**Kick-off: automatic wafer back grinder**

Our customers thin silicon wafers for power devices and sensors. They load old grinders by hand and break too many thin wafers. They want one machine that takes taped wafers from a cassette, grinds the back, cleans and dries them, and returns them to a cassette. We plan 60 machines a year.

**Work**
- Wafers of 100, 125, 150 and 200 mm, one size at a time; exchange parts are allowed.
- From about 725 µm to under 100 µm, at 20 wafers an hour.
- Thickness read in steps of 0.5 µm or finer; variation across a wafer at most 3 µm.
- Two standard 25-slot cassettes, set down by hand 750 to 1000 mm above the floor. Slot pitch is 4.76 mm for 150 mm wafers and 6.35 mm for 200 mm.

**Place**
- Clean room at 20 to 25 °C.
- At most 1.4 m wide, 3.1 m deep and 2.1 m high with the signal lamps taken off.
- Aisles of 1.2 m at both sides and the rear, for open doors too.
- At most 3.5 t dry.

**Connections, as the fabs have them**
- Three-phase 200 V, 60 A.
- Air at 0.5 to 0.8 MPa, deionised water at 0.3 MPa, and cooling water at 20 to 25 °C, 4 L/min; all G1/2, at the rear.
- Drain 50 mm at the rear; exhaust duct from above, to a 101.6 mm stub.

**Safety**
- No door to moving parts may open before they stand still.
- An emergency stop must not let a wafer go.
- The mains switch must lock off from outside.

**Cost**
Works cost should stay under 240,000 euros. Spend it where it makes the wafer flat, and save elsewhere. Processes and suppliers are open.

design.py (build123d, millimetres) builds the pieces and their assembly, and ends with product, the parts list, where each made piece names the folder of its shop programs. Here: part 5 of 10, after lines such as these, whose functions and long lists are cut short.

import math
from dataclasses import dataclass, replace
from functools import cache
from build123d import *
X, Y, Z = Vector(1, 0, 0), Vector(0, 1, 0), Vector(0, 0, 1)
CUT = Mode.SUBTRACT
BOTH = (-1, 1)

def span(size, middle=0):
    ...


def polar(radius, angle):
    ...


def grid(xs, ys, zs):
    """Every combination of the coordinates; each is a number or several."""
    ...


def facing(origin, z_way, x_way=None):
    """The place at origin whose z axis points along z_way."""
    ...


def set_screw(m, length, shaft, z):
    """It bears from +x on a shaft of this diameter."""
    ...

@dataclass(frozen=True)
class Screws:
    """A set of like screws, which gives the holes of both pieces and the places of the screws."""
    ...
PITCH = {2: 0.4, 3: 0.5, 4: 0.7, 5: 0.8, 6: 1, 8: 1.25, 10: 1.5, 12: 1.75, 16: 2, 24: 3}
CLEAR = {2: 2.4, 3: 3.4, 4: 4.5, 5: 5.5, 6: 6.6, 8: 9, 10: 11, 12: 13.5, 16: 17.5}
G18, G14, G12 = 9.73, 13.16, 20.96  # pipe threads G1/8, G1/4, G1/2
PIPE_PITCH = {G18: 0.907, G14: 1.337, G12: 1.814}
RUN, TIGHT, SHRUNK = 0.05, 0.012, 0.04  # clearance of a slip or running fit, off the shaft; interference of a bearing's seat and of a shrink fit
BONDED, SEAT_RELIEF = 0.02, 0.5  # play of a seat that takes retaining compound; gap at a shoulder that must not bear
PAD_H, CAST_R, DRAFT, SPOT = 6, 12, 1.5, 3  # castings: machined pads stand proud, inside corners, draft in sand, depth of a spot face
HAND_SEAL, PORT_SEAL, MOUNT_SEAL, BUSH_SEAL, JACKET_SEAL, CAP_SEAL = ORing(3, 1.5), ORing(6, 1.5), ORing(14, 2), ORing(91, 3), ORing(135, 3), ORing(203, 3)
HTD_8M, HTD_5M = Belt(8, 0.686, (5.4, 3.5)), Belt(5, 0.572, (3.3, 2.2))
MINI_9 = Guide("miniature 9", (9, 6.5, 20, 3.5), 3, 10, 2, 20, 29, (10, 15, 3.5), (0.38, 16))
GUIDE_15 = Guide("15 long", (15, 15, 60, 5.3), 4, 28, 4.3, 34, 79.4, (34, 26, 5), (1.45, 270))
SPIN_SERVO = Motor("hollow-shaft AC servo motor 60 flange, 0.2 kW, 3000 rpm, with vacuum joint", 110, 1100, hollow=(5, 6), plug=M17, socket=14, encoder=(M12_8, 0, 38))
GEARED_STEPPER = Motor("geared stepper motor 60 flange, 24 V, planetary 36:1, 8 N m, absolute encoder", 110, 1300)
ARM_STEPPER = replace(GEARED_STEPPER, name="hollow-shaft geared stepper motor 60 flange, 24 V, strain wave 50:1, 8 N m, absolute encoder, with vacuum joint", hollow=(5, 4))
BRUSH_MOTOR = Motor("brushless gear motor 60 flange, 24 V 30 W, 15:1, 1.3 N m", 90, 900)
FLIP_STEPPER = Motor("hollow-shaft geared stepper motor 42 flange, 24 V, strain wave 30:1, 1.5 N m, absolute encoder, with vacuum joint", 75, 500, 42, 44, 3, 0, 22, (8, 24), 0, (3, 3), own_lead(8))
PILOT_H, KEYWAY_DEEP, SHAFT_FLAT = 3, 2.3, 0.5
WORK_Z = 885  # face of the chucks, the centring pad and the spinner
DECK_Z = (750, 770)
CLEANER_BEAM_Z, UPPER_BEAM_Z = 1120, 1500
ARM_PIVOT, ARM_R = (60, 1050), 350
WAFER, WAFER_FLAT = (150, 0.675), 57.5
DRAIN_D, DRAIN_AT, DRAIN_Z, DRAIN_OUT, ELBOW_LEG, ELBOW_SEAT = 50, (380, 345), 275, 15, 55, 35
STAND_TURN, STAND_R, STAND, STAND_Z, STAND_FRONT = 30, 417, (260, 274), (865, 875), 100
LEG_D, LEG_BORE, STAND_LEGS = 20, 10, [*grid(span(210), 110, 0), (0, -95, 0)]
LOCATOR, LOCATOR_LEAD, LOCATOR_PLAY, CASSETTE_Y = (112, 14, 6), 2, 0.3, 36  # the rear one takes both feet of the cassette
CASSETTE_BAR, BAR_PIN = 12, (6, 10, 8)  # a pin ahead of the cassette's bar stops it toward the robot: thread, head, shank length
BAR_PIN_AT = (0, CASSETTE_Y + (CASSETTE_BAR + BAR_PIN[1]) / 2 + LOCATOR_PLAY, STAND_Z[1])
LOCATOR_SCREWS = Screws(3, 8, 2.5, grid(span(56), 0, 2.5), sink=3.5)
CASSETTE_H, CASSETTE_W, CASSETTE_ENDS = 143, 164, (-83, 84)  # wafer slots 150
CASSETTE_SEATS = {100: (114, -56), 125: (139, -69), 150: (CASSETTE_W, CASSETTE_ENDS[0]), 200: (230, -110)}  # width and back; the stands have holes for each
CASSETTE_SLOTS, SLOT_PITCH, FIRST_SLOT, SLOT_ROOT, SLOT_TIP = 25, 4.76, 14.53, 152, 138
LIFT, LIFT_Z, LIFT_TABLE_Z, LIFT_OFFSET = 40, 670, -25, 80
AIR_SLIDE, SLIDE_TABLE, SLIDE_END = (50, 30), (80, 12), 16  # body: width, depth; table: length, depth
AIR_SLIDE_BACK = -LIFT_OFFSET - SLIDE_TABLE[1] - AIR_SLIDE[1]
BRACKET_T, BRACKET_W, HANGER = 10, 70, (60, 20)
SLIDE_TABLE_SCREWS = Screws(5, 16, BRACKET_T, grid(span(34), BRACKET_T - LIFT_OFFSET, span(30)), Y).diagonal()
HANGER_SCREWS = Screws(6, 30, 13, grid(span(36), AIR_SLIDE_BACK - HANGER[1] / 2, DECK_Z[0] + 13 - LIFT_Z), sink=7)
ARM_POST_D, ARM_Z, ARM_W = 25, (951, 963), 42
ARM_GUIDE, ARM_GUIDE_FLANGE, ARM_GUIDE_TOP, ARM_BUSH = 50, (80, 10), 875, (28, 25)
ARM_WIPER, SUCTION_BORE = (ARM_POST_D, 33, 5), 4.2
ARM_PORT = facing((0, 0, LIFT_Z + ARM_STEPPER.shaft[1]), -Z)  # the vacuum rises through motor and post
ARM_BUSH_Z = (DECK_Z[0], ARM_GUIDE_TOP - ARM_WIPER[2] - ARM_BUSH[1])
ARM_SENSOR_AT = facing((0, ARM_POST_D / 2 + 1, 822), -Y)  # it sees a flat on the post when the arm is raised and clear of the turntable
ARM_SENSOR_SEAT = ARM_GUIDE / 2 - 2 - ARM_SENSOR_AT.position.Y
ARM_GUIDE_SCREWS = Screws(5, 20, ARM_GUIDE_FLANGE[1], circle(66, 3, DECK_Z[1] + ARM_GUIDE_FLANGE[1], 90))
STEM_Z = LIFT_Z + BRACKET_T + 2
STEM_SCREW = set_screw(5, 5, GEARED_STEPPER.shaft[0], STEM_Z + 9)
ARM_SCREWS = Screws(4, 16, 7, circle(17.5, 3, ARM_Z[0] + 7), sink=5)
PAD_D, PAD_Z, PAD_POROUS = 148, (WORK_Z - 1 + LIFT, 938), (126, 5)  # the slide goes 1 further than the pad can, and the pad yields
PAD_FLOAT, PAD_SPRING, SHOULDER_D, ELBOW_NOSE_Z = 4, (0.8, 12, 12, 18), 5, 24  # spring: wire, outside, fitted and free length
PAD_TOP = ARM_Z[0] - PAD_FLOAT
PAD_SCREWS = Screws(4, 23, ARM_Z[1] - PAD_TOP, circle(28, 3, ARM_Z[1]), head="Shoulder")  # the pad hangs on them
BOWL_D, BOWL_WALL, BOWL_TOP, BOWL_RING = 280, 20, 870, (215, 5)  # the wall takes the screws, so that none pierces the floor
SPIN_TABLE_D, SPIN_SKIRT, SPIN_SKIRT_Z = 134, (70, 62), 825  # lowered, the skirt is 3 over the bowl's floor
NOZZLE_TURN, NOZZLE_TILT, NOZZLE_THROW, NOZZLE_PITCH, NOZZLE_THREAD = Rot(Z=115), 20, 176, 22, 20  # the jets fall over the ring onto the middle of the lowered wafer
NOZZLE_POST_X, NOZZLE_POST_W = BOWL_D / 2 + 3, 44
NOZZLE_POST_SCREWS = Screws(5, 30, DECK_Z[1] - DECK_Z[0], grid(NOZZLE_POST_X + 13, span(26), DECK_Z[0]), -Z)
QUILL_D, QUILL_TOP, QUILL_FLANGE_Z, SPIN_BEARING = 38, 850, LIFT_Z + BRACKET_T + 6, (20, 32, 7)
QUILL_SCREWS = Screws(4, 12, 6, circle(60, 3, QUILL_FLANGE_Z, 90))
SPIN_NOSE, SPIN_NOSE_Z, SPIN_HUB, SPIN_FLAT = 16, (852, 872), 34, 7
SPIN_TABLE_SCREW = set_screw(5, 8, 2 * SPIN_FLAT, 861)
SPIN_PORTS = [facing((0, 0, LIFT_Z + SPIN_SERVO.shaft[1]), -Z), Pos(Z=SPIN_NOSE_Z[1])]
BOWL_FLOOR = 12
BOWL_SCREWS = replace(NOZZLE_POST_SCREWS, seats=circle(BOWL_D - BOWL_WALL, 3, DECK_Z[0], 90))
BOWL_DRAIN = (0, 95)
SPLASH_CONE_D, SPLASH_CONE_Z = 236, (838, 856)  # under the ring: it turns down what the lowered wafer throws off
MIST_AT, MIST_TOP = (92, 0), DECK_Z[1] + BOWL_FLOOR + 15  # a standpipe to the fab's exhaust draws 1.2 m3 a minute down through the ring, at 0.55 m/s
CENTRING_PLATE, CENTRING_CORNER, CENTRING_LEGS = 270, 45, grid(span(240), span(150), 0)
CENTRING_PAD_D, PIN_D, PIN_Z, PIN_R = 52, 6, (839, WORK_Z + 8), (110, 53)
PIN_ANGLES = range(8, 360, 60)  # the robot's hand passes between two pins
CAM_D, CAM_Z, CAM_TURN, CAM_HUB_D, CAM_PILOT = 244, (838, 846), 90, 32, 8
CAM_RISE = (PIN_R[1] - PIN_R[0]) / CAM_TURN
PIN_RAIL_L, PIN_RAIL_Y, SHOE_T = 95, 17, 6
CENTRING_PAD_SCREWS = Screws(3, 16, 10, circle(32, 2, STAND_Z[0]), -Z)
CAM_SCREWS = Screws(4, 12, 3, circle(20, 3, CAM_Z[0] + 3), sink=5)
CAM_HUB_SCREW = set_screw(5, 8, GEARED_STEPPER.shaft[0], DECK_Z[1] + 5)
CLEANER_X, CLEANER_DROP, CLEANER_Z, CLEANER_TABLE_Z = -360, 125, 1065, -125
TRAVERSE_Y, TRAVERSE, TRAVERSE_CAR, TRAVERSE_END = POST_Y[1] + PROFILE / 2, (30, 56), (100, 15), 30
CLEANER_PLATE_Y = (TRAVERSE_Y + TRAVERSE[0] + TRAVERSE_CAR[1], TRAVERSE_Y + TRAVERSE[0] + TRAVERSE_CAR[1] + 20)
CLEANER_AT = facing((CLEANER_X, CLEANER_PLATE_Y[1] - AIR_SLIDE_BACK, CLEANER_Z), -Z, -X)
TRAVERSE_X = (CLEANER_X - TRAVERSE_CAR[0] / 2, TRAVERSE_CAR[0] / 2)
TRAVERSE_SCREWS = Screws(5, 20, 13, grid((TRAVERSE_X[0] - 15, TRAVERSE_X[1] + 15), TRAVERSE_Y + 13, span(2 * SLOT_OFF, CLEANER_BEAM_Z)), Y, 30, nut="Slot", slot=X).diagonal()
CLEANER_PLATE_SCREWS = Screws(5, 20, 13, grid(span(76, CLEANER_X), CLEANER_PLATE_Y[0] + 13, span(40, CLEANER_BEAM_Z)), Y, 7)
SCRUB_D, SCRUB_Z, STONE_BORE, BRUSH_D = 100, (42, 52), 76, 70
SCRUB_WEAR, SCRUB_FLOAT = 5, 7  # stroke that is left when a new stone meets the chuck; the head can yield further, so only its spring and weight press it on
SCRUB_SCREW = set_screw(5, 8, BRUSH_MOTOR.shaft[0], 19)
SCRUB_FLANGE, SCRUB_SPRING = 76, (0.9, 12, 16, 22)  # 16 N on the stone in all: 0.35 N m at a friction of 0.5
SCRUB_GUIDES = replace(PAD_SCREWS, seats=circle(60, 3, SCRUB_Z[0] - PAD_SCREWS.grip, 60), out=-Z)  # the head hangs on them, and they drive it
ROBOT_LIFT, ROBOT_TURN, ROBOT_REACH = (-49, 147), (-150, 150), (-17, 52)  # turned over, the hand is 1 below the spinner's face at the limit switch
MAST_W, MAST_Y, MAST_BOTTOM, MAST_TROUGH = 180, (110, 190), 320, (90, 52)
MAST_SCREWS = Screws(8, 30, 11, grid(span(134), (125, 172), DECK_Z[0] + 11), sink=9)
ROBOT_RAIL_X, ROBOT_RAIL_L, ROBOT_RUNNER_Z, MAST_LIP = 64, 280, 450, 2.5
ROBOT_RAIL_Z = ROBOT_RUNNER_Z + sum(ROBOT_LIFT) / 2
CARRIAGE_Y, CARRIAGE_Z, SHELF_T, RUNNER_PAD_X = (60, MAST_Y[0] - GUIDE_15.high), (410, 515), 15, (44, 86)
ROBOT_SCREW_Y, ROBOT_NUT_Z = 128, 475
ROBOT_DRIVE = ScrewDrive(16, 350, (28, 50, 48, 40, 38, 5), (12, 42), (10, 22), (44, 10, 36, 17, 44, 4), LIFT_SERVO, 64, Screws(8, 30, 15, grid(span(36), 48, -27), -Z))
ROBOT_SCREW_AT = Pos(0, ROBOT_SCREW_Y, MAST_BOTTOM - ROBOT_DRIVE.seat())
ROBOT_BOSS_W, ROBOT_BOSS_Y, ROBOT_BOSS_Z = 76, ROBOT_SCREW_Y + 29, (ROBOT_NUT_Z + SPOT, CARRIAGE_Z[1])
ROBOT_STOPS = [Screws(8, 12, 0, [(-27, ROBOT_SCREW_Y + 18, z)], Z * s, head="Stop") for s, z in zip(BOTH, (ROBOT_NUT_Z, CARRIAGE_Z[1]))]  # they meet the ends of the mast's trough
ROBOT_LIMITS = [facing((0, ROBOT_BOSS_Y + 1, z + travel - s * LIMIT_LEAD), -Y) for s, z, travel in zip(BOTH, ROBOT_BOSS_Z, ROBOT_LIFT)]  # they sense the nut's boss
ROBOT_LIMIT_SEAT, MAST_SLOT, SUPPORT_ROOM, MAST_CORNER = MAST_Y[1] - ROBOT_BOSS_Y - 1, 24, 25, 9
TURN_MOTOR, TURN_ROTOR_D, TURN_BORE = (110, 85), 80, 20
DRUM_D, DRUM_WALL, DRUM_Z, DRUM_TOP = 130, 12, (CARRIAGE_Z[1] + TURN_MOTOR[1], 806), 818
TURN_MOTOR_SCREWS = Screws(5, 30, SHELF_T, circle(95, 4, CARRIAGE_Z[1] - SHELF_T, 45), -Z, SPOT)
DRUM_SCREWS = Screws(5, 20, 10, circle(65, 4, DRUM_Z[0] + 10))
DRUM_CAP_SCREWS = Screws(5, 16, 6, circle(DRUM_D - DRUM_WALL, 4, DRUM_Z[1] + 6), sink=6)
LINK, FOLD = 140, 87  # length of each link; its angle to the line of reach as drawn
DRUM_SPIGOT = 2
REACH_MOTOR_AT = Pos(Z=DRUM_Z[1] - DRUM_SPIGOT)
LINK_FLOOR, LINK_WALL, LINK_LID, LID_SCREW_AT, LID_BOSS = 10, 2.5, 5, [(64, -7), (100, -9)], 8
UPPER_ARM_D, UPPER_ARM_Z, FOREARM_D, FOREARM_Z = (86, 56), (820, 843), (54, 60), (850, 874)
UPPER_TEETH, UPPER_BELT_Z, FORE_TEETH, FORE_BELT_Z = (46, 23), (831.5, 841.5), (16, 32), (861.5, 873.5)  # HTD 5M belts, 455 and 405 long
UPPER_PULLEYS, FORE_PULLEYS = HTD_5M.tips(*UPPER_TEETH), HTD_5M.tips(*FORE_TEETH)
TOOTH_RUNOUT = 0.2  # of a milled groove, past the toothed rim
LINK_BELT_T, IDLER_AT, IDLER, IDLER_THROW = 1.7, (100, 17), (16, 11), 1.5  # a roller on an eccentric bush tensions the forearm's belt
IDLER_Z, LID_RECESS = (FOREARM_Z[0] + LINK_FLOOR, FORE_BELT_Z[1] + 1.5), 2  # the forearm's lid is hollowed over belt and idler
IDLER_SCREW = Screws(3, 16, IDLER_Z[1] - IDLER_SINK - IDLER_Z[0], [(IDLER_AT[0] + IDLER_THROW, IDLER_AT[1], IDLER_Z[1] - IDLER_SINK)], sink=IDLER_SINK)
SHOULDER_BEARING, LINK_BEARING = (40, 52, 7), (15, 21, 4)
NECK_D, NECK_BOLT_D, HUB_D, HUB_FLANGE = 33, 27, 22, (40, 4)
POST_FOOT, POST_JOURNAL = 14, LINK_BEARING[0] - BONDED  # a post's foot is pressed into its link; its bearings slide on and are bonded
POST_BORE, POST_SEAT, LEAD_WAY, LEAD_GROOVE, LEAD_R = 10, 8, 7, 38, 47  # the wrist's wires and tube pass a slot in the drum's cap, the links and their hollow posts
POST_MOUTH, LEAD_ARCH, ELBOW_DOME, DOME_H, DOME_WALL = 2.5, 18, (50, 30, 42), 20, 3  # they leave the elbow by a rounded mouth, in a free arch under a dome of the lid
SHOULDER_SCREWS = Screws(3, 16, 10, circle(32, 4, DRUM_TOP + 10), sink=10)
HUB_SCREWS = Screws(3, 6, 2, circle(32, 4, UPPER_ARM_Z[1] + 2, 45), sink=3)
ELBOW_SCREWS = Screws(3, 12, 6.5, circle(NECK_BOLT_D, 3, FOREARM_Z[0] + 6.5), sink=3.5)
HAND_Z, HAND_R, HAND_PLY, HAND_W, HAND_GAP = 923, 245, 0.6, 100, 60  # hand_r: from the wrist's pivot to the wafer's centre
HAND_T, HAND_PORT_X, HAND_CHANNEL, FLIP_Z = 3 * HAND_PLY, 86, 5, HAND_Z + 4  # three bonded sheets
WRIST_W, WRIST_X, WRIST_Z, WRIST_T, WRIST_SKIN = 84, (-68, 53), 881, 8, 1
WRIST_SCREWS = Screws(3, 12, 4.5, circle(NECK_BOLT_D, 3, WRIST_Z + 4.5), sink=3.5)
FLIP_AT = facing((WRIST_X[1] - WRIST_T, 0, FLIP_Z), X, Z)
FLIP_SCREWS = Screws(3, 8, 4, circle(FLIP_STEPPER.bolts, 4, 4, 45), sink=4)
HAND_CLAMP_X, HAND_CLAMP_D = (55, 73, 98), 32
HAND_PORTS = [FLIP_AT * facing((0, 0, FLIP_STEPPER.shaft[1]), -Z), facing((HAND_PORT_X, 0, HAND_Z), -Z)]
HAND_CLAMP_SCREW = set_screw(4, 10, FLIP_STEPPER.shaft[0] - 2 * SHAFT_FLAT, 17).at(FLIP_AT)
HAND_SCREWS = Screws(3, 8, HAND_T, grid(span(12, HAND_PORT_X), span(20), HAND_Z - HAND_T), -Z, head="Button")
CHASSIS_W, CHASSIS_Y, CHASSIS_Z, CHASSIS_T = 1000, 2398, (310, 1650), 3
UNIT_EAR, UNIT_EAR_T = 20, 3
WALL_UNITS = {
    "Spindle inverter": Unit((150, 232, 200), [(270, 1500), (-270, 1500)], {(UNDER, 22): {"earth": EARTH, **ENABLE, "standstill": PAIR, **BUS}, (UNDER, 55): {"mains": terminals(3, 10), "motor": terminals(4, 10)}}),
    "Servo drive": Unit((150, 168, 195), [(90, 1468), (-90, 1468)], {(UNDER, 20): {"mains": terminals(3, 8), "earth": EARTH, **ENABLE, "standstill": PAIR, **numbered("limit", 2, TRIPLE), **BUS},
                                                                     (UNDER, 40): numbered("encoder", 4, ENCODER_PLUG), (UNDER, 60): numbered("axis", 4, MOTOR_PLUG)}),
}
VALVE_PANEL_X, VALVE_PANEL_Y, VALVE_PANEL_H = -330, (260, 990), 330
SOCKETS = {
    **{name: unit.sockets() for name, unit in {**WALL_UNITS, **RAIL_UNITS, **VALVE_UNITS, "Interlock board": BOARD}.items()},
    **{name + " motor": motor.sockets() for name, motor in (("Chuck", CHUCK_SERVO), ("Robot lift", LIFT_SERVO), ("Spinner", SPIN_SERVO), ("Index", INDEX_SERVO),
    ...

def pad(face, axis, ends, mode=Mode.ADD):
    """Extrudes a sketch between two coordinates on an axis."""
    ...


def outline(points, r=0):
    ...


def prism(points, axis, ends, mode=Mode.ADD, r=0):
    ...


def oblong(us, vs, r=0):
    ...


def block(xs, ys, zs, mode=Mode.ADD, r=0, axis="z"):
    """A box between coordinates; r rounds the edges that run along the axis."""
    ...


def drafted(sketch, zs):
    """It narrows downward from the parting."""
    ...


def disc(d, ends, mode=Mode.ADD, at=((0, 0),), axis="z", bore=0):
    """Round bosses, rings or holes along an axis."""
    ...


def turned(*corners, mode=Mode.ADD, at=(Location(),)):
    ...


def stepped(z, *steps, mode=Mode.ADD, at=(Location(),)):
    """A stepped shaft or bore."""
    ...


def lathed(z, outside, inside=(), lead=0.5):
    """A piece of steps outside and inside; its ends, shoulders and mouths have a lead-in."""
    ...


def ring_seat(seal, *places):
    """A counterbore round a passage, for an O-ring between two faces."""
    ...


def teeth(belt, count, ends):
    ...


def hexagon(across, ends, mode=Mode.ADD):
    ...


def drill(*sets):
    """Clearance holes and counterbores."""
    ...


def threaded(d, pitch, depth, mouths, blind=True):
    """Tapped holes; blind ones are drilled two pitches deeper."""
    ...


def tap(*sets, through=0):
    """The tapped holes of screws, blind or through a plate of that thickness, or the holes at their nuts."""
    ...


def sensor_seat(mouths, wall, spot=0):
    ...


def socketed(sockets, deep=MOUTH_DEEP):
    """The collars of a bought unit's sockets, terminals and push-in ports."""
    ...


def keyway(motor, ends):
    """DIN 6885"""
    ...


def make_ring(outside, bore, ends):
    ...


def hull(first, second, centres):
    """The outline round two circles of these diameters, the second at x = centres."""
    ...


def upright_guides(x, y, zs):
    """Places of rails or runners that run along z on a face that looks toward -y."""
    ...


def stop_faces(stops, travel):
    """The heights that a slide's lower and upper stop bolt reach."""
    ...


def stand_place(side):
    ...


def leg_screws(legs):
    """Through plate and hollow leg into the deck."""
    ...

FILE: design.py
def locator_places(wafer=WAFER[0]):
    edge, (width, back) = LOCATOR[1] / 2 + LOCATOR_PLAY, CASSETTE_SEATS[wafer]
    return [Pos(0, CASSETTE_Y + back - edge, STAND_Z[1]), *[Pos(s * (width / 2 + edge), CASSETTE_Y - 8, STAND_Z[1]) * Rot(Z=90) for s in BOTH]]


def make_stand(side):
    corner, (run, rise) = (-side * STAND[0] / 2, -STAND[1] / 2), polar(1, STAND_TURN)
    over = STAND_FRONT - (stand_place(side) * Pos(corner)).position.Y  # this corner is cut back along the door
    with BuildPart() as stand:
        prism([(corner[0], corner[1] + over / run), (corner[0] + side * over / rise, corner[1]), (-corner[0], corner[1]), (-corner[0], -corner[1]), (corner[0], -corner[1])][::side], "z", STAND_Z, r=3)
        drill(leg_screws(STAND_LEGS))
        threaded(BAR_PIN[0], PITCH[BAR_PIN[0]], STAND_Z[1] - STAND_Z[0], [Pos(BAR_PIN_AT)], False)
        tap(*[LOCATOR_SCREWS.at(*locator_places(wafer)) for wafer in CASSETTE_SEATS])
        sensor_seat([Pos(0, CASSETTE_Y, STAND_Z[1])], STAND_Z[1] - STAND_Z[0])
    return stand.part


def make_locator():
    with BuildPart() as locator:
        block(span(LOCATOR[0]), span(LOCATOR[1]), (0, LOCATOR[2]))
        chamfer(locator.edges().group_by(Axis.Z)[-1], LOCATOR_LEAD)
        drill(LOCATOR_SCREWS)
    return locator.part


def make_bar_pin():
    (m, head, shank), high = BAR_PIN, LOCATOR[2]
    with BuildPart() as pin:
        turned((0, -shank), (m, -shank), (m, 0), (head, 0), (head, high - LOCATOR_LEAD), (head - 2 * LOCATOR_LEAD, high), (0, high))
        hexagon(m / 2, (high / 2, high), CUT)
    return pin.part


def make_cassette():
    """It stands on its bar end and opens toward +y."""
    w, (back, mouth) = CASSETTE_W / 2, CASSETTE_ENDS
    wall = [(24, -62), (24, -76), (47, -64), (47, back), (54, back), (54, -60), (w - 3, -25), (w - 3, mouth - 4), (w + 5, mouth - 4), (w + 5, mouth), (SLOT_TIP / 2, mouth), (SLOT_TIP / 2, 0), (52, -42)]
    teeth = [(d, FIRST_SLOT + k * SLOT_PITCH + dz) for k in range(CASSETTE_SLOTS) for d, dz in ((SLOT_TIP - 1, -1.9), (SLOT_ROOT, -0.85), (SLOT_ROOT, 0.85), (SLOT_TIP - 1, 1.9))]
    slots = [(0, 6), (SLOT_TIP - 1, 6), *teeth, (SLOT_TIP - 1, CASSETTE_H - 6), (0, CASSETTE_H - 6)]
    with BuildPart() as cassette:
        prism(wall, "z", (0, CASSETTE_H))
        for y in (-15, 40, 55):  # ribs
            block((w - 4, w), span(4, y), (0, CASSETTE_H))
        revolve(Plane.XZ * outline([(d / 2, z) for d, z in slots]), -Axis.Z, 90, mode=CUT)
        prism([(d / 2, z) for d, z in slots], "y", (0, mouth), CUT)
        block((0, w - 4), span(CASSETTE_BAR), (0, 5))
        prism([(0, -70), (30, -70), (w - 5, -22), (w - 5, 60), (0, 60)], "z", (CASSETTE_H - 6, CASSETTE_H - 2))
        mirror(about=Plane.YZ)
    return cassette.part


# ======== Air slides
def air_slide_ends(travel):
    """About the table's middle."""
    return min(travel, 0) - SLIDE_TABLE[0] / 2, max(travel, 0) + SLIDE_TABLE[0] / 2


def air_slide_screws(travel):
    low, high = air_slide_ends(travel)
    return Screws(5, 20, 12, grid(0, AIR_SLIDE_BACK + 12, (low - SLIDE_END / 2, high + SLIDE_END / 2)), Y, 26)


def dovetail(root, play=0):
    return [(-8 - play, root), (8 + play, root), (11 + play, root + 6 + play), (-11 - play, root + 6 + play)]


def make_air_slide(name, travel):
    (low, high), face = air_slide_ends(travel), AIR_SLIDE_BACK + AIR_SLIDE[1]
    with BuildPart() as body:
        block(span(AIR_SLIDE[0]), (AIR_SLIDE_BACK, face + 8), (low - SLIDE_END, high + SLIDE_END))
        block(span(AIR_SLIDE[0]), (face, face + 8), (low, high), CUT)
        prism(dovetail(face), "z", (low, high))
        drill(air_slide_screws(travel))
        socketed(SOCKETS[name])
    return body.part


def make_slide_table():
    face = AIR_SLIDE_BACK + AIR_SLIDE[1]
    with BuildPart() as table:
        block(span(AIR_SLIDE[0]), (face + 0.5, -LIFT_OFFSET), span(SLIDE_TABLE[0]))
        prism(dovetail(face, 0.1), "z", span(SLIDE_TABLE[0]), CUT)
        tap(SLIDE_TABLE_SCREWS)
    return table.part


def make_motor_bracket(table_z, *tapped):
    """A length of angle."""
    inside = BRACKET_T - LIFT_OFFSET
    with BuildPart() as bracket:
        prism([(-LIFT_OFFSET, table_z - 25), (inside, table_z - 25), (inside, 0), (40, 0), (40, BRACKET_T), (-LIFT_OFFSET, BRACKET_T)], "x", span(BRACKET_W))
        disc(GEARED_STEPPER.pilot, (0, BRACKET_T), CUT)
        drill(SLIDE_TABLE_SCREWS.at(Pos(Z=table_z)))
        tap(GEARED_STEPPER.screws(), *tapped, through=BRACKET_T)
    return bracket.part


def make_hanger():
    with BuildPart() as hanger:
        block(span(HANGER[0]), (AIR_SLIDE_BACK - HANGER[1], AIR_SLIDE_BACK), (LIFT_TABLE_Z + air_slide_ends(-LIFT)[0] - SLIDE_END - 4, DECK_Z[0] - LIFT_Z))
        tap(HANGER_SCREWS, air_slide_screws(-LIFT).at(Pos(Z=LIFT_TABLE_Z)))
    return hanger.part


# ======== Swing arms and spinner
def make_arm_guide():
    seat, length = ARM_BUSH
    with BuildPart() as guide:
        lathed(DECK_Z[0], [(ARM_GUIDE - RUN, DECK_Z[1]), (ARM_GUIDE_FLANGE[0], DECK_Z[1] + ARM_GUIDE_FLANGE[1]), (ARM_GUIDE, ARM_GUIDE_TOP)], [(seat, ARM_BUSH_Z[1] + length), (ARM_WIPER[1], ARM_GUIDE_TOP)])
        sensor_seat([ARM_SENSOR_AT * facing((0, 0, -ARM_SENSOR_SEAT), -Z)], (ARM_GUIDE - seat) / 2, 2)
        drill(ARM_GUIDE_SCREWS)
    return guide.part


def make_arm_post():
    seat, flat = (STEM_Z, ARM_PORT.position.Z), ARM_POST_D / 2 - 2
    with BuildPart() as post:
        lathed(STEM_Z, [(ARM_POST_D - RUN, ARM_Z[0])], [(ARM_STEPPER.shaft[0], seat[1]), (0, ARM_Z[0])])
        keyway(ARM_STEPPER, seat)
        block(span(ARM_POST_D), (flat, ARM_POST_D), span(12, ARM_SENSOR_AT.position.Z), CUT)
        disc(SUCTION_BORE, (STEM_Z, ARM_Z[0]), CUT)
        ring_seat(PORT_SEAL, ARM_PORT)
        threaded(5, PITCH[5], 7, [Pos(Z=ARM_Z[0])])
        tap(STEM_SCREW, ARM_SCREWS.at(Rot(), Rot(Z=180)))  # for an arm to either side
    return post.part


def make_swing_arm():
    with BuildPart() as arm:
        pad(hull(ARM_W, ARM_W, ARM_R), "z", ARM_Z)
        disc(7.5, ARM_Z, CUT, [(0, 0), (ARM_R, 0)])  # for the elbows in post and pad
        disc(PAD_SPRING[1] + 1, (ARM_Z[0], PAD_TOP + PAD_SPRING[2]), CUT, [(ARM_R, 0)])
        disc(SHOULDER_D + 0.2, ARM_Z, CUT, PAD_SCREWS.at(Pos(X=ARM_R)).seats)
        drill(ARM_SCREWS)
    return arm.part


def suction_seat(face, inward):
    """The recess for a porous plate, with its grooves."""
    d, t = PAD_POROUS
    floor = face + inward * t
    disc(d, (face, floor), CUT)
    disc(87, (floor, floor + 2 * inward), CUT, bore=77)
    block(span(82), span(5), (floor, floor + 2 * inward), CUT)


def make_arm_pad():
    with BuildPart() as holder:
        lathed(PAD_Z[0], [(PAD_D, PAD_Z[1]), (ARM_W, PAD_TOP)])
        suction_seat(PAD_Z[0], 1)
        disc(SUCTION_BORE, (PAD_Z[0], PAD_TOP), CUT)
        threaded(5, PITCH[5], 7, [Pos(Z=PAD_TOP)])
        tap(PAD_SCREWS)
    return holder.part


def make_shoulder_screw():
    with BuildPart() as screw:
        stepped(-PAD_SCREWS.length, (PAD_SCREWS.m, -PAD_SCREWS.grip), (SHOULDER_D, 0), (9, 4))
        hexagon(2.5, (1.5, 4), CUT)
    return screw.part


def make_spring(size):
    wire, outside, fitted, _ = size
    return make_ring(outside, outside - 2 * wire, (0, fitted))


def make_pad_elbow():
    with BuildPart() as elbow:
        stepped(-5, (5, 0), (7, ELBOW_NOSE_Z - 6), (10, ELBOW_NOSE_Z + 6))
        disc(9, (-18, 0), at=[(0, ELBOW_NOSE_Z)], axis="x")
        disc(4, (-18, 2), CUT, [(0, ELBOW_NOSE_Z)], "x")
        disc(2.5, (-5, ELBOW_NOSE_Z), CUT)
    return elbow.part


def make_spinner_quill():
    """It stands on the bracket and carries the stem's upper bearing."""
    face = LIFT_Z + BRACKET_T
    with BuildPart() as quill:
        lathed(face - 4, [(SPIN_SERVO.pilot - RUN, face), (BRACKET_W, QUILL_FLANGE_Z), (QUILL_D, QUILL_TOP)], [(SPIN_BEARING[1] - 3, QUILL_TOP - SPIN_BEARING[2]), (SPIN_BEARING[1] - TIGHT, QUILL_TOP)])
        disc(7, (0, QUILL_D), CUT, [STEM_SCREW.seats[0][1:]], "x")  # to the stem's set screw
        drill(QUILL_SCREWS)
    return quill.part


def make_spinner_stem():
    seat, (low, top) = (STEM_Z, SPIN_PORTS[0].position.Z), SPIN_NOSE_Z
    with BuildPart() as stem:
        lathed(STEM_Z, [(SPIN_BEARING[0] + 4, QUILL_TOP - SPIN_BEARING[2]), (SPIN_BEARING[0] + TIGHT, low), (SPIN_NOSE - 0.02, top)], [(SPIN_SERVO.shaft[0], seat[1]), (0, top)])
        keyway(SPIN_SERVO, seat)
        block((SPIN_FLAT, SPIN_NOSE), span(SPIN_NOSE), (low + 4, top), CUT)
        disc(SPIN_SERVO.hollow[0], (STEM_Z, top), CUT)
        ring_seat(PORT_SEAL, *SPIN_PORTS)
        tap(STEM_SCREW)
    return stem.part


def make_spinner_table():
    """It seats on the stem's end, clear of its shoulder; its skirt laps over the bowl's chimney."""
    (outer, inner), low, high = SPIN_SKIRT, SPIN_NOSE_Z[0] + SEAT_RELIEF, SPIN_NOSE_Z[1]
    with BuildPart() as table:
        turned((0, high), (SPIN_NOSE, high), (SPIN_NOSE, low + 0.5), (SPIN_NOSE + 1, low), (SPIN_HUB, low), (SPIN_HUB, BOWL_TOP), (inner, BOWL_TOP), (inner, SPIN_SKIRT_Z), (outer, SPIN_SKIRT_Z),
               (outer, BOWL_TOP), (SPIN_TABLE_D, WORK_Z - 9), (SPIN_TABLE_D, WORK_Z), (0, WORK_Z))
        suction_seat(WORK_Z, -1)
        disc(SUCTION_BORE, (high, WORK_Z), CUT)
        disc(6, (inner / 2 - 1, outer / 2), CUT, [SPIN_TABLE_SCREW.seats[0][1:]], "x")  # to the set screw
        tap(SPIN_TABLE_SCREW)
    return table.part


def on_jet(along, above=0):
    """Radius and height of a point, measured from the middle of the lowered table along the jets."""
    run, rise = polar(1, NOZZLE_TILT)
    return along * run - above * rise, WORK_Z - LIFT + along * rise + above * run


def nozzle_places():
    (x, z), (run, rise) = on_jet(NOZZLE_THROW), polar(1, NOZZLE_TILT)
    return [facing((x, y, z), Vector(run, 0, rise)) for y in span(NOZZLE_PITCH)]


def make_nozzle_post():
    low, high = on_jet(NOZZLE_THROW, -12), on_jet(NOZZLE_THROW, 10)
    with BuildPart() as post:
        prism([(NOZZLE_POST_X, DECK_Z[1]), (low[0], DECK_Z[1]), low, high, (NOZZLE_POST_X, high[1])], "y", span(NOZZLE_POST_W))
        threaded(G18, PIPE_PITCH[G18], NOZZLE_THREAD + 7, nozzle_places(), False)
        tap(NOZZLE_POST_SCREWS)
    return post.part


def make_spinner_bowl():
    floor, inside, chimney = DECK_Z[1] + BOWL_FLOOR, BOWL_D - 2 * BOWL_WALL, BOWL_TOP - LIFT - 2
    with BuildPart() as bowl:
        turned((QUILL_D + 3, DECK_Z[1]), (BOWL_D, DECK_Z[1]), (BOWL_D, BOWL_TOP), (inside, BOWL_TOP), (inside, floor), (SPIN_SKIRT[1] - 8, floor), (SPIN_SKIRT[1] - 8, chimney), (QUILL_D + 3, chimney))
        threaded(G12, PIPE_PITCH[G12], BOWL_FLOOR, [facing((*BOWL_DRAIN, DECK_Z[1]), -Z)], False)
        disc(DRAIN_D + 0.2, (DECK_Z[1], floor), CUT, [MIST_AT])
        tap(BOWL_SCREWS)
    return bowl.part


def make_bowl_ring():
    """It sits in the bowl's mouth, and lifts off for cleaning."""
    (mouth, t), spigot, (low, high) = BOWL_RING, BOWL_D - 2 * BOWL_WALL - 0.6, SPLASH_CONE_Z
    with BuildPart() as ring:
        turned((SPLASH_CONE_D, low), (spigot - 1, low), (spigot, low + 1), (spigot, BOWL_TOP), (BOWL_D, BOWL_TOP), (BOWL_D, BOWL_TOP + t), (mouth, BOWL_TOP + t), (mouth, high))
        chamfer(ring.edges().group_by(Axis.Z)[-1], 1)
    return ring.part


def make_nozzle():
    """Its hose comes from below, to a swivel elbow."""
    tip, (_, mouth, z) = -NOZZLE_THREAD - 8, SOCKETS["Spinner nozzle"]["hose"].at
    with BuildPart() as nozzle:
        stepped(tip, (7, -NOZZLE_THREAD), (G18, 0), (11, z + 6))
        hexagon(13, (0, 6))
        disc(10, (mouth, 0), at=[(0, z)], axis="y")
        stepped(tip, (2, z + 2), mode=CUT)
        stepped(-2, (3, 8), (6, -mouth), mode=CUT, at=[facing((0, 0, z), -Y)])
    return nozzle.part


# ======== Centring table
def pin_guide(radius):
    return facing((radius, PIN_RAIL_Y, STAND_Z[0]), -Z)


def pin_rail_screws():
    return MINI_9.rail_screws(PIN_RAIL_L, 8, 4)


def shoe_screws():
    return MINI_9.block_screws(6, 3, SHOE_T - 3).diagonal().at(pin_guide(0))


def make_centring_plate():
    with BuildPart() as plate:
        block(span(CENTRING_PLATE), span(CENTRING_PLATE), STAND_Z)
        chamfer(plate.edges().filter_by(Axis.Z), CENTRING_CORNER)
        with BuildSketch(Plane.XY.offset(STAND_Z[0])):
            with PolarLocations(sum(PIN_R) / 2, len(PIN_ANGLES), PIN_ANGLES[0]):
                SlotOverall(PIN_R[0] - PIN_R[1] + PIN_D, PIN_D + 1)
        extrude(amount=STAND_Z[1] - STAND_Z[0], mode=CUT)
        drill(leg_screws(CENTRING_LEGS), CENTRING_PAD_SCREWS)
        tap(pin_rail_screws().at(*[Rot(Z=a) * pin_guide(sum(PIN_R) / 2) for a in PIN_ANGLES]))
    return plate.part


def make_centring_pad():
    with BuildPart() as seat:
        disc(CENTRING_PAD_D, (STAND_Z[1], WORK_Z))
        chamfer(seat.edges().group_by(Axis.Z)[-1], 1)
        tap(CENTRING_PAD_SCREWS)
    return seat.part


def make_pin_shoe():
    top = STAND_Z[0] - MINI_9.high
    with BuildPart() as shoe:
        block(span(20), (-7, PIN_RAIL_Y + 12), (top - SHOE_T, top), r=2)
        disc(PIN_D, (top - SHOE_T, top), CUT)
        drill(shoe_screws())
    return shoe.part


def make_centring_pin():
    with BuildPart() as pin:
        disc(PIN_D + 0.06, PIN_Z)
        chamfer(pin.edges().filter_by(GeomType.CIRCLE), 0.5)
    return pin.part


def make_centring_cam():
    with BuildPart() as cam:
        disc(CAM_D, CAM_Z)
        with BuildSketch(Plane.XY.offset(CAM_Z[0])):
            for a in PIN_ANGLES:
                SlotArc(Edge.make_spline([Vector(polar(PIN_R[0] + CAM_RISE * turn, a - turn)) for turn in range(0, CAM_TURN + 1, 5)]), PIN_D + 0.2)
        extrude(amount=CAM_Z[1] - CAM_Z[0], mode=CUT)
        disc(CAM_PILOT, CAM_Z, CUT)
        drill(CAM_SCREWS)
    return cam.part


def make_cam_hub():
    seat, top = (DECK_Z[0] + 8, DECK_Z[0] + GEARED_STEPPER.shaft[1]), sum(CAM_Z) / 2
    with BuildPart() as hub:
        lathed(seat[0], [(CAM_HUB_D, CAM_Z[0]), (CAM_PILOT - RUN, top)], [(GEARED_STEPPER.shaft[0], seat[1]), (0, top)])
        keyway(GEARED_STEPPER, seat)
        tap(CAM_SCREWS, CAM_HUB_SCREW)
    return hub.part


# ======== Chuck cleaner
def traverse_rail(play=0):
    return [(y, CLEANER_BEAM_Z + z) for z, y in reversed(dovetail(TRAVERSE_Y + TRAVERSE[0], play))]


def make_traverse_cylinder():
    face = TRAVERSE_Y + TRAVERSE[0]
    with BuildPart() as body:
        block((TRAVERSE_X[0] - TRAVERSE_END, TRAVERSE_X[1] + TRAVERSE_END), (TRAVERSE_Y, face + 10), span(TRAVERSE[1], CLEANER_BEAM_Z))
        block(TRAVERSE_X, (face, face + 10), span(TRAVERSE[1], CLEANER_BEAM_Z), CUT)
        prism(traverse_rail(), "x", TRAVERSE_X)
        drill(TRAVERSE_SCREWS)
        socketed(SOCKETS["Traverse cylinder"])
    return body.part


def make_traverse_carriage():
    with BuildPart() as carriage:
        block(span(TRAVERSE_CAR[0], CLEANER_X), (TRAVERSE_Y + TRAVERSE[0] + 0.5, CLEANER_PLATE_Y[0]), span(TRAVERSE[1], CLEANER_BEAM_Z))
        prism(traverse_rail(0.1), "x", TRAVERSE_X, CUT)
        tap(CLEANER_PLATE_SCREWS)
    return carriage.part


def make_cleaner_plate():
    low, high = (CLEANER_Z - CLEANER_TABLE_Z - end for end in reversed(air_slide_ends(CLEANER_DROP)))
    with BuildPart() as plate:
        block(span(TRAVERSE_CAR[0], CLEANER_X), CLEANER_PLATE_Y, (low - SLIDE_END, high + SLIDE_END), r=5, axis="y")
        drill(CLEANER_PLATE_SCREWS)
        tap(air_slide_screws(CLEANER_DROP).at(CLEANER_AT * Pos(Z=CLEANER_TABLE_Z)))
    return plate.part


def make_scrub_hub():
    top, flange, face = BRACKET_T + 2, SCRUB_Z[0] - SCRUB_GUIDES.grip, SCRUB_Z[0] - SCRUB_FLOAT
    with BuildPart() as hub:
        lathed(top, [(CAM_HUB_D, flange), (SCRUB_FLANGE, face)], [(BRUSH_MOTOR.shaft[0], face)])
        keyway(BRUSH_MOTOR, (top, face))
        disc(SHOULDER_D + 0.2, (flange, face), CUT, SCRUB_GUIDES.seats)
        tap(SCRUB_SCREW)
    return hub.part


def make_scrub_head():
    """Its spring stands between this recess and the end of the motor's shaft."""
    with BuildPart() as head:
        lathed(SCRUB_Z[0], [(SCRUB_D, SCRUB_Z[1])], [(SCRUB_SPRING[1] + 1, BRUSH_MOTOR.shaft[1] + SCRUB_SPRING[2]), (0, SCRUB_Z[1])])
        tap(SCRUB_GUIDES, through=SCRUB_Z[1] - SCRUB_Z[0])
    return head.part


# ======== Robot
def robot_rail_screws():
    return GUIDE_15.rail_screws(ROBOT_RAIL_L, 20).at(*upright_guides(ROBOT_RAIL_X, MAST_Y[0], ROBOT_RAIL_Z))


def robot_runner_screws():
    return GUIDE_15.block_screws(20, 15.5, 6.5).at(*upright_guides(ROBOT_RAIL_X, MAST_Y[0], ROBOT_RUNNER_Z))


def make_robot_mast():
    """The screw passes from the room of its support through a slot into the trough."""
    zs, deep = (MAST_BOTTOM, DECK_Z[0]), span(2 * MAST_TROUGH[1], MAST_Y[0])
    with BuildPart() as mast:
        block(span(MAST_W), MAST_Y, zs)
        block(span(2 * ROBOT_RAIL_X - GUIDE_15.rail[0]), (MAST_Y[0] - MAST_LIP, MAST_Y[0]), zs)  # the rails bear against it
        for ends in (span(2 * SUPPORT_ROOM, MAST_BOTTOM), stop_faces(ROBOT_STOPS, ROBOT_LIFT)):
            block(span(MAST_TROUGH[0]), deep, ends, CUT, MAST_CORNER, "y")
        block(span(MAST_SLOT), deep, (MAST_BOTTOM, ROBOT_NUT_Z), CUT)
        tap(MAST_SCREWS, robot_rail_screws(), ROBOT_DRIVE.foot.at(ROBOT_SCREW_AT))
        sensor_seat([place * facing((0, 0, -ROBOT_LIMIT_SEAT), -Z) for place in ROBOT_LIMITS], MAST_Y[1] - deep[1])
    return mast.part


def carriage_casting(stock=0):
    """A plate with a shelf and a boss for the nut, parted at its top; stock lies on the faces that are machined."""
    (front, back), (low, top) = CARRIAGE_Y, CARRIAGE_Z
    shelf = top - SHELF_T - SPOT
    with BuildPart() as carriage:
        drafted(oblong(span(MAST_W), (front, back - SPOT), 5), (low, top))
        for plan, z in ((oblong(span(120), (-60, front + 15), 12), shelf), (oblong(span(ROBOT_BOSS_W), (front + 5, ROBOT_BOSS_Y), 8), ROBOT_BOSS_Z[0])):
            drafted(plan, (z, top))
            fillet(carriage.edges(Select.NEW).filter_by_position(Axis.Z, 0, top - 1), 3)
        drafted(oblong(span(ROBOT_BOSS_W - 4), span(54, ROBOT_SCREW_Y), 8), (ROBOT_NUT_Z - stock, ROBOT_BOSS_Z[0]))
        for s in BOTH:
            drafted(oblong([s * x for x in RUNNER_PAD_X], (front + 5, back + SPOT + stock)), (low, top))
            loft([Pos(Z=z) * oblong(span(t, s * 19), (y, front + 8), 2.5) for z, t, y in ((low + 15, 6, front - 3), (shelf, 10, -20))])  # ribs under the shelf
            fillet(carriage.edges(Select.NEW), 2.5)
        for s in BOTH * (not stock):
            block((s * (RUNNER_PAD_X[0] - 1), s * MAST_W), (back, MAST_Y[0]), CARRIAGE_Z, CUT)
    return carriage.part


def make_robot_carriage():
    with BuildPart() as carriage:
        add(carriage_casting())
        disc(ROBOT_DRIVE.nut[0], CARRIAGE_Z, CUT, [(0, ROBOT_SCREW_Y)])
        disc(TURN_BORE + 4, CARRIAGE_Z, CUT)
        drill(robot_runner_screws(), TURN_MOTOR_SCREWS)
        tap(ROBOT_DRIVE.nut_screws().at(Pos(0, ROBOT_SCREW_Y, ROBOT_NUT_Z)), *ROBOT_STOPS)
    return carriage.part


def make_turn_motor():
    with BuildPart() as case:
        disc(TURN_MOTOR[0], (CARRIAGE_Z[1], DRUM_Z[0] - 3))
        stepped(CARRIAGE_Z[1], (TURN_BORE, CARRIAGE_Z[1] + 25), (TURN_ROTOR_D + 0.1, DRUM_Z[0]), mode=CUT)
        tap(TURN_MOTOR_SCREWS)
        socketed(SOCKETS["Turn motor"])
    return case.part


def make_turn_rotor():
    with BuildPart() as rotor:
        disc(TURN_ROTOR_D - RUN, (CARRIAGE_Z[1] + 25, DRUM_Z[0]), bore=TURN_BORE)
        tap(DRUM_SCREWS)
    return rotor.part


def make_robot_drum():
    with BuildPart() as drum:
        lathed(DRUM_Z[0] - DRUM_SPIGOT, [(DRUM_D, DRUM_Z[1])], [(TURN_ROTOR_D, DRUM_Z[0]), (48, DRUM_Z[0] + DRUM_SCREWS.grip), (DRUM_D - 2 * DRUM_WALL, DRUM_Z[1])])
        drill(DRUM_SCREWS)
        tap(DRUM_CAP_SCREWS)
    return drum.part


def make_drum_cap():
    face, collar = REACH_MOTOR_AT.position.Z, UPPER_ARM_Z[0]
    with BuildPart() as cap:
        lathed(face, [(DRUM_D - 2 * DRUM_WALL - RUN, DRUM_Z[1]), (DRUM_D, DRUM_TOP), (SHOULDER_BEARING[0] + 4, collar)],
               [(GEARED_STEPPER.pilot, face + PILOT_H + 0.5), (HUB_D + 2, DRUM_TOP), (SHOULDER_BEARING[0] + 2 * RUN, collar)], 0.3)
        with BuildSketch(Plane.XY.offset(face)):
            SlotArc(Edge.make_three_point_arc(*[polar(LEAD_R, a - 90 - FOLD) for a in (ROBOT_REACH[0], 0, ROBOT_REACH[1])]), POST_BORE)
        extrude(amount=DRUM_TOP - face, mode=CUT)
        drill(DRUM_CAP_SCREWS)
        tap(GEARED_STEPPER.screws().at(REACH_MOTOR_AT))
        tap(SHOULDER_SCREWS, through=DRUM_TOP - face)
    return cap.part


def toothed_width(track):
    return track[0] - 0.5, track[1] + 0.5


def make_shoulder_pulley():
    """It stands still, and clamps the bearing's inner ring to the drum's cap."""
    low, high = toothed_width(UPPER_BELT_Z)
    with BuildPart() as pulley:
        lathed(DRUM_TOP, [(SHOULDER_BEARING[0] + TIGHT, UPPER_ARM_Z[0] + SHOULDER_BEARING[2]), (SHOULDER_BEARING[0] + 4, low), (UPPER_PULLEYS[0], high)],
               [(HUB_D + 2, UPPER_ARM_Z[1] - HUB_FLANGE[1] - 1), (HUB_FLANGE[0] + 2, high)], 0.3)
        drill(SHOULDER_SCREWS)
        teeth(HTD_5M, UPPER_TEETH[0], (low, high))
    return pulley.part


def make_shoulder_hub():
    """It slides on the keyed shaft, so that no force passes the gearhead's bearings; retaining compound takes up the play."""
    ends, (flange, thick) = (DRUM_Z[1] + 6, UPPER_ARM_Z[1]), HUB_FLANGE
    with BuildPart() as hub:
        lathed(ends[0], [(HUB_D, ends[1] - thick), (flange, ends[1])], [(GEARED_STEPPER.shaft[0] + BONDED, ends[1])])
        keyway(GEARED_STEPPER, ends)
        tap(HUB_SCREWS.at(Rot(Z=-90 - FOLD)), through=thick)
    return hub.part


def lid_screws(zs):
    return Screws(3, 8, 2, [(x, y, zs[1] + 2) for x, y in LID_SCREW_AT], sink=3)


def post_screw(zs):
    """From the link's end, on a flat of the post."""
    return set_screw(4, 10, POST_FOOT - 2 * SHAFT_FLAT, zs[0] + LINK_FLOOR / 2).at(Pos(X=LINK))


def link_room(ds, ends):
    pad(hull(*[d - 2 * LINK_WALL for d in ds], LINK), "z", ends, CUT)
    disc(LID_BOSS, ends, at=LID_SCREW_AT)


def link_body(ds, zs):
    floor, screw = zs[0] + LINK_FLOOR, post_screw(zs)
    pad(hull(*ds, LINK), "z", zs)
    link_room(ds, (floor, zs[1]))
    disc(LINK_BEARING[0] + 2.6, (floor, floor + 1), at=[(LINK, 0)])  # under the inner ring
    disc(POST_FOOT, (floor - POST_SEAT, floor + 1), CUT, [(LINK, 0)])
    block((LINK - LEAD_GROOVE, LINK), span(LEAD_WAY), (floor - POST_SEAT, floor + 1), CUT, 3.2)
    stepped(-screw.grip, (CLEAR[screw.m], ds[1] / 2), mode=CUT, at=screw.places())
    tap(lid_screws(zs), screw)


def make_upper_arm():
    with BuildPart() as link:
        link_body(UPPER_ARM_D, UPPER_ARM_Z)
        stepped(UPPER_ARM_Z[0], (SHOULDER_BEARING[1] - TIGHT, UPPER_ARM_Z[0] + SHOULDER_BEARING[2]), (SHOULDER_BEARING[1] - 3, UPPER_ARM_Z[1]), mode=CUT)
        disc(POST_BORE, UPPER_ARM_Z, CUT, [(LEAD_R, 0)])
    return link.part


def make_forearm():
    with BuildPart() as link:
        link_body(FOREARM_D, FOREARM_Z)
        disc(LINK_BEARING[0] + 3, FOREARM_Z, CUT)
        drill(ELBOW_SCREWS)
        tap(IDLER_SCREW, through=LINK_FLOOR)
    return link.part

def make_idler_bush():
    low, high = toothed_width(FORE_BELT_Z)
    with BuildPart() as bush:
        stepped(IDLER_Z[0], (IDLER[1] + 1, low - 0.1), (IDLER[1] - RUN, high + 0.1), (IDLER[1] + 1, IDLER_Z[1]), at=[Pos(IDLER_AT)])
        drill(IDLER_SCREW)
    return bush.part


def make_idler_roller():
    with BuildPart() as roller:
        disc(IDLER[0], toothed_width(FORE_BELT_Z), at=[IDLER_AT], bore=IDLER[1])
    return roller.part


def belt_loop(wheels):
    """The outline round wheels (centre, radius), taken anticlockwise; one with a negative radius presses on it from outside."""
    strands = []
    for (a, first), (b, second) in zip(wheels, wheels[1:] + wheels):
        out = (b - a).normalized().rotate(Axis.Z, -math.degrees(math.acos((first - second) / (b - a).length)))
        strands.append(Edge.make_line(a + out * first, b + out * second))
    return Face(Wire(strands + [Edge.make_tangent_arc(a @ 1, a % 1, b @ 0) for a, b in zip(strands, strands[1:] + strands)]))


def make_forearm_belt():
    """Its teeth are left out"""
    wheels = [(Vector(), FORE_PULLEYS[0] / 2), (X * LINK, FORE_PULLEYS[1] / 2), (Vector(IDLER_AT), -IDLER[0] / 2 - LINK_BELT_T)]
    with BuildPart() as belt:
        pad(belt_loop([(at, r + LINK_BELT_T) for at, r in wheels]), "z", FORE_BELT_Z)
        pad(belt_loop(wheels), "z", FORE_BELT_Z, CUT)
    return belt.part


def link_lid(ds, zs, recess=0):
    ends = (zs[1], zs[1] + LINK_LID)
    pad(hull(*ds, LINK), "z", ends)
    if recess:
        link_room(ds, (zs[1], zs[1] + recess))
    disc(NECK_D + 1, ends, CUT, [(LINK, 0)])
    drill(lid_screws(zs))


def make_upper_arm_lid():
    with BuildPart() as lid:
        link_lid(UPPER_ARM_D, UPPER_ARM_Z)
        drill(HUB_SCREWS)
    return lid.part


def make_forearm_lid():
    (first, second, centres), top = ELBOW_DOME, FOREARM_Z[1] + LINK_LID + DOME_H
    with BuildPart() as lid:
        link_lid(FOREARM_D, FOREARM_Z, LID_RECESS)
        pad(hull(*ELBOW_DOME), "z", (FOREARM_Z[1] + LINK_LID, top))
        pad(hull(first - 2 * DOME_WALL, second - 2 * DOME_WALL, centres), "z", (FOREARM_Z[1], top - DOME_WALL), CUT)
    return lid.part


def link_bearing_z(zs, top):
    return zs[0] + LINK_FLOOR + 1, top - LINK_BEARING[2] - 1


def make_link_pulley(count, track, zs, top, screws):
    """It runs on two bearings on its link's post, and carries the next link."""
    (low, high), (_, seat, width), (_, rim) = link_bearing_z(zs, top), LINK_BEARING, toothed_width(track)
    with BuildPart() as pulley:
        lathed(low, [(*HTD_5M.tips(count), rim), (NECK_D, top)], [(seat - TIGHT, low + width), (seat - 2, high), (seat - TIGHT, top)], 0.3)
        tap(screws)
        teeth(HTD_5M, count, (low, rim + TOOTH_RUNOUT))
    return pulley.part


def link_post(zs, top, *head):
    """It slides through the bearings, and its foot is pressed home until its head preloads them; the leads come in by the notch in its foot."""
    d, floor = POST_FOOT, zs[0] + LINK_FLOOR
    lathed(floor - POST_SEAT + 0.3, [(d + 2 * TIGHT, floor + 1 + SEAT_RELIEF), (POST_JOURNAL, top - 1), *head], [(POST_BORE, head[-1][1])], 0.3)
    with BuildSketch(Plane.XZ, mode=Mode.PRIVATE) as mouth:
        with Locations((POST_BORE / 2 + POST_MOUTH, head[-1][1] - POST_MOUTH)):
            Rectangle(POST_MOUTH, POST_MOUTH, align=(Align.MAX, Align.MIN))
            Circle(POST_MOUTH, mode=CUT)
    revolve(mouth.sketch, Axis.Z, mode=CUT)
    block((d / 2 - SHAFT_FLAT, d), span(d), (zs[0], floor - 1), CUT)
    block((-d, 0), span(LEAD_WAY), (zs[0], floor - 1), CUT)


def make_elbow_post():
    low, high = toothed_width(FORE_BELT_Z)
    with BuildPart() as post:
        link_post(UPPER_ARM_Z, FOREARM_Z[0], (LINK_BEARING[0] + 2, low), (FORE_PULLEYS[0], high))
        teeth(HTD_5M, FORE_TEETH[0], (low, high))
    return post.part


def make_wrist_post():
    with BuildPart() as post:
        link_post(FOREARM_Z, WRIST_Z, (LINK_BEARING[0] + 2, WRIST_Z + 5))
    return post.part


def wrist_cover_screws(side):
    return Screws(3, 8, WRIST_SKIN, grid((-40, 25), side * (WRIST_W / 2 + WRIST_SKIN), WRIST_Z + WRIST_T / 2), Y * side, head="Button")


def wrist_section(grow, xs, mode=Mode.ADD):
    with BuildSketch(mode=Mode.PRIVATE) as section:
        with BuildLine():
            r = WRIST_W / 2 + grow
            ThreePointArc((r, FLIP_Z), (0, FLIP_Z + r), (-r, FLIP_Z))
            Polyline((-r, FLIP_Z), (-r, WRIST_Z), (r, WRIST_Z), (r, FLIP_Z))
        make_face()
    pad(section.sketch, "x", xs, mode)


def make_wrist_body():
    with BuildPart() as body:
        wrist_section(0, WRIST_X)
        block((WRIST_X[0] + WRIST_T, WRIST_X[1] - WRIST_T), span(WRIST_W), (WRIST_Z + WRIST_T, FLIP_Z + WRIST_W), CUT)
        disc(FLIP_STEPPER.pilot, (0, WRIST_X[1]), CUT, [(0, FLIP_Z)], "x")
        disc(LINK_BEARING[0] + 3, (WRIST_Z, FLIP_Z), CUT)
        drill(WRIST_SCREWS, FLIP_SCREWS.at(FLIP_AT))
        tap(*map(wrist_cover_screws, BOTH))
    return body.part


def make_wrist_cover():
    with BuildPart() as cover:
        wrist_section(WRIST_SKIN, WRIST_X)
        wrist_section(0, WRIST_X, CUT)
        drill(*map(wrist_cover_screws, BOTH))
    return cover.part


def make_hand_clamp():
    """The vacuum passes from the motor's hollow shaft down into the hand."""
    root, shoulder, tip = HAND_CLAMP_X
    with BuildPart() as clamp:
        disc(HAND_CLAMP_D, (root, shoulder), at=[(0, FLIP_Z)], axis="x")
        block((shoulder, tip), span(28), (HAND_Z, HAND_Z + 9))
        disc(FLIP_STEPPER.shaft[0], (root, HAND_PORTS[0].position.X), CUT, [(0, FLIP_Z)], "x")
        turned((0, root), (HAND_SEAL.bore, root), (HAND_SEAL.bore, HAND_PORT_X + 2), (0, HAND_PORT_X + 2.9), mode=CUT, at=[facing((0, 0, FLIP_Z), X)])
        disc(2.5, (HAND_Z, FLIP_Z), CUT, [(HAND_PORT_X, 0)])
        ring_seat(HAND_SEAL, *HAND_PORTS)
        tap(HAND_CLAMP_SCREW)
        tap(HAND_SCREWS, through=9)
    return clamp.part


def hand_sheet(ply):
    """One of the hand's sheets, counted from the top; gives its faces."""
    ends = (HAND_Z - (ply + 1) * HAND_PLY, HAND_Z - ply * HAND_PLY)
    half = [(HAND_CLAMP_X[1] + 1, -20), (HAND_R - 85, -20), (HAND_R - 40, -HAND_W / 2), (HAND_R + 45, -HAND_W / 2)]
    prism(half + [(x, -y) for x, y in reversed(half)], "z", ends, r=6)
    block((HAND_R - HAND_GAP / 2, 2 * HAND_R), span(HAND_GAP), ends, CUT, HAND_GAP / 2 - 1)
    drill(HAND_SCREWS)
    return ends


def hand_mouths():
    """Where the hand sucks: at the fork and on both fingers."""
    return [(HAND_R - 55, 0), *[(HAND_R + 30, s * (HAND_W + HAND_GAP) / 4) for s in BOTH]]


def make_robot_hand():
    with BuildPart() as hand:
        ends = hand_sheet(0)
        disc(10, ends, CUT, hand_mouths())
        disc(2.5, ends, CUT, [(HAND_PORT_X, 0)])
    return hand.part


def make_hand_core():
    (fork, _), _, (tip, finger) = hand_mouths()
    w, knee = HAND_CHANNEL / 2, fork + finger - 10
    half = [(HAND_PORT_X - w, -w), (fork - w, -w), (knee - w / 2, -finger - w), (tip + w, -finger - w), (tip + w, w - finger), (knee + w / 2, w - finger)]
    with BuildPart() as core:
        prism([*half, (fork + w, 0), *[(x, -y) for x, y in reversed(half)]], "z", hand_sheet(1), CUT, 2)
    return core.part


def make_hand_back():
    with BuildPart() as back:
        hand_sheet(2)
    return back.part


# ======== Electrics and utilities
def unit_screws(size):
    """A wall unit hangs on two ears; a wide one on two corners."""
    x = max(size[0] / 2 - 20, 0)
    return Screws(4, 8, UNIT_EAR_T, [(s * x, s * (size[1] + UNIT_EAR) / 2, UNIT_EAR_T) for s in BOTH])


def on_chassis(x, z):
    return facing((x, CHASSIS_Y, z), Y, -X)


def on_valve_panel(y, z):
    return facing((VALVE_PANEL_X, y, z), -X, -Y)


def unit_back(size):
    block(span(size[0]), span(size[1] + 2 * UNIT_EAR), (0, UNIT_EAR_T))
    drill(unit_screws(size))


def make_wall_unit(name):
    w, h, deep = size = WALL_UNITS[name].size
    with BuildPart() as unit:
        unit_back(size)
        block(span(w), span(h), (0, deep), r=2)
        block(span(0.6 * w), span(h / 5, h / 4), (deep - 1, deep), CUT)  # display
        for k in range(-4, 5):  # between the fins of its heat sink
            block(span(w / 16, k * w / 10), (20 - h / 2, h / 2), (10, deep / 3), CUT)
        block(span(w), (20 - h / 2, 45 - h / 2), (10, deep / 3), CUT)  # where its own fan draws air
        socketed(SOCKETS[name])
    return unit.part
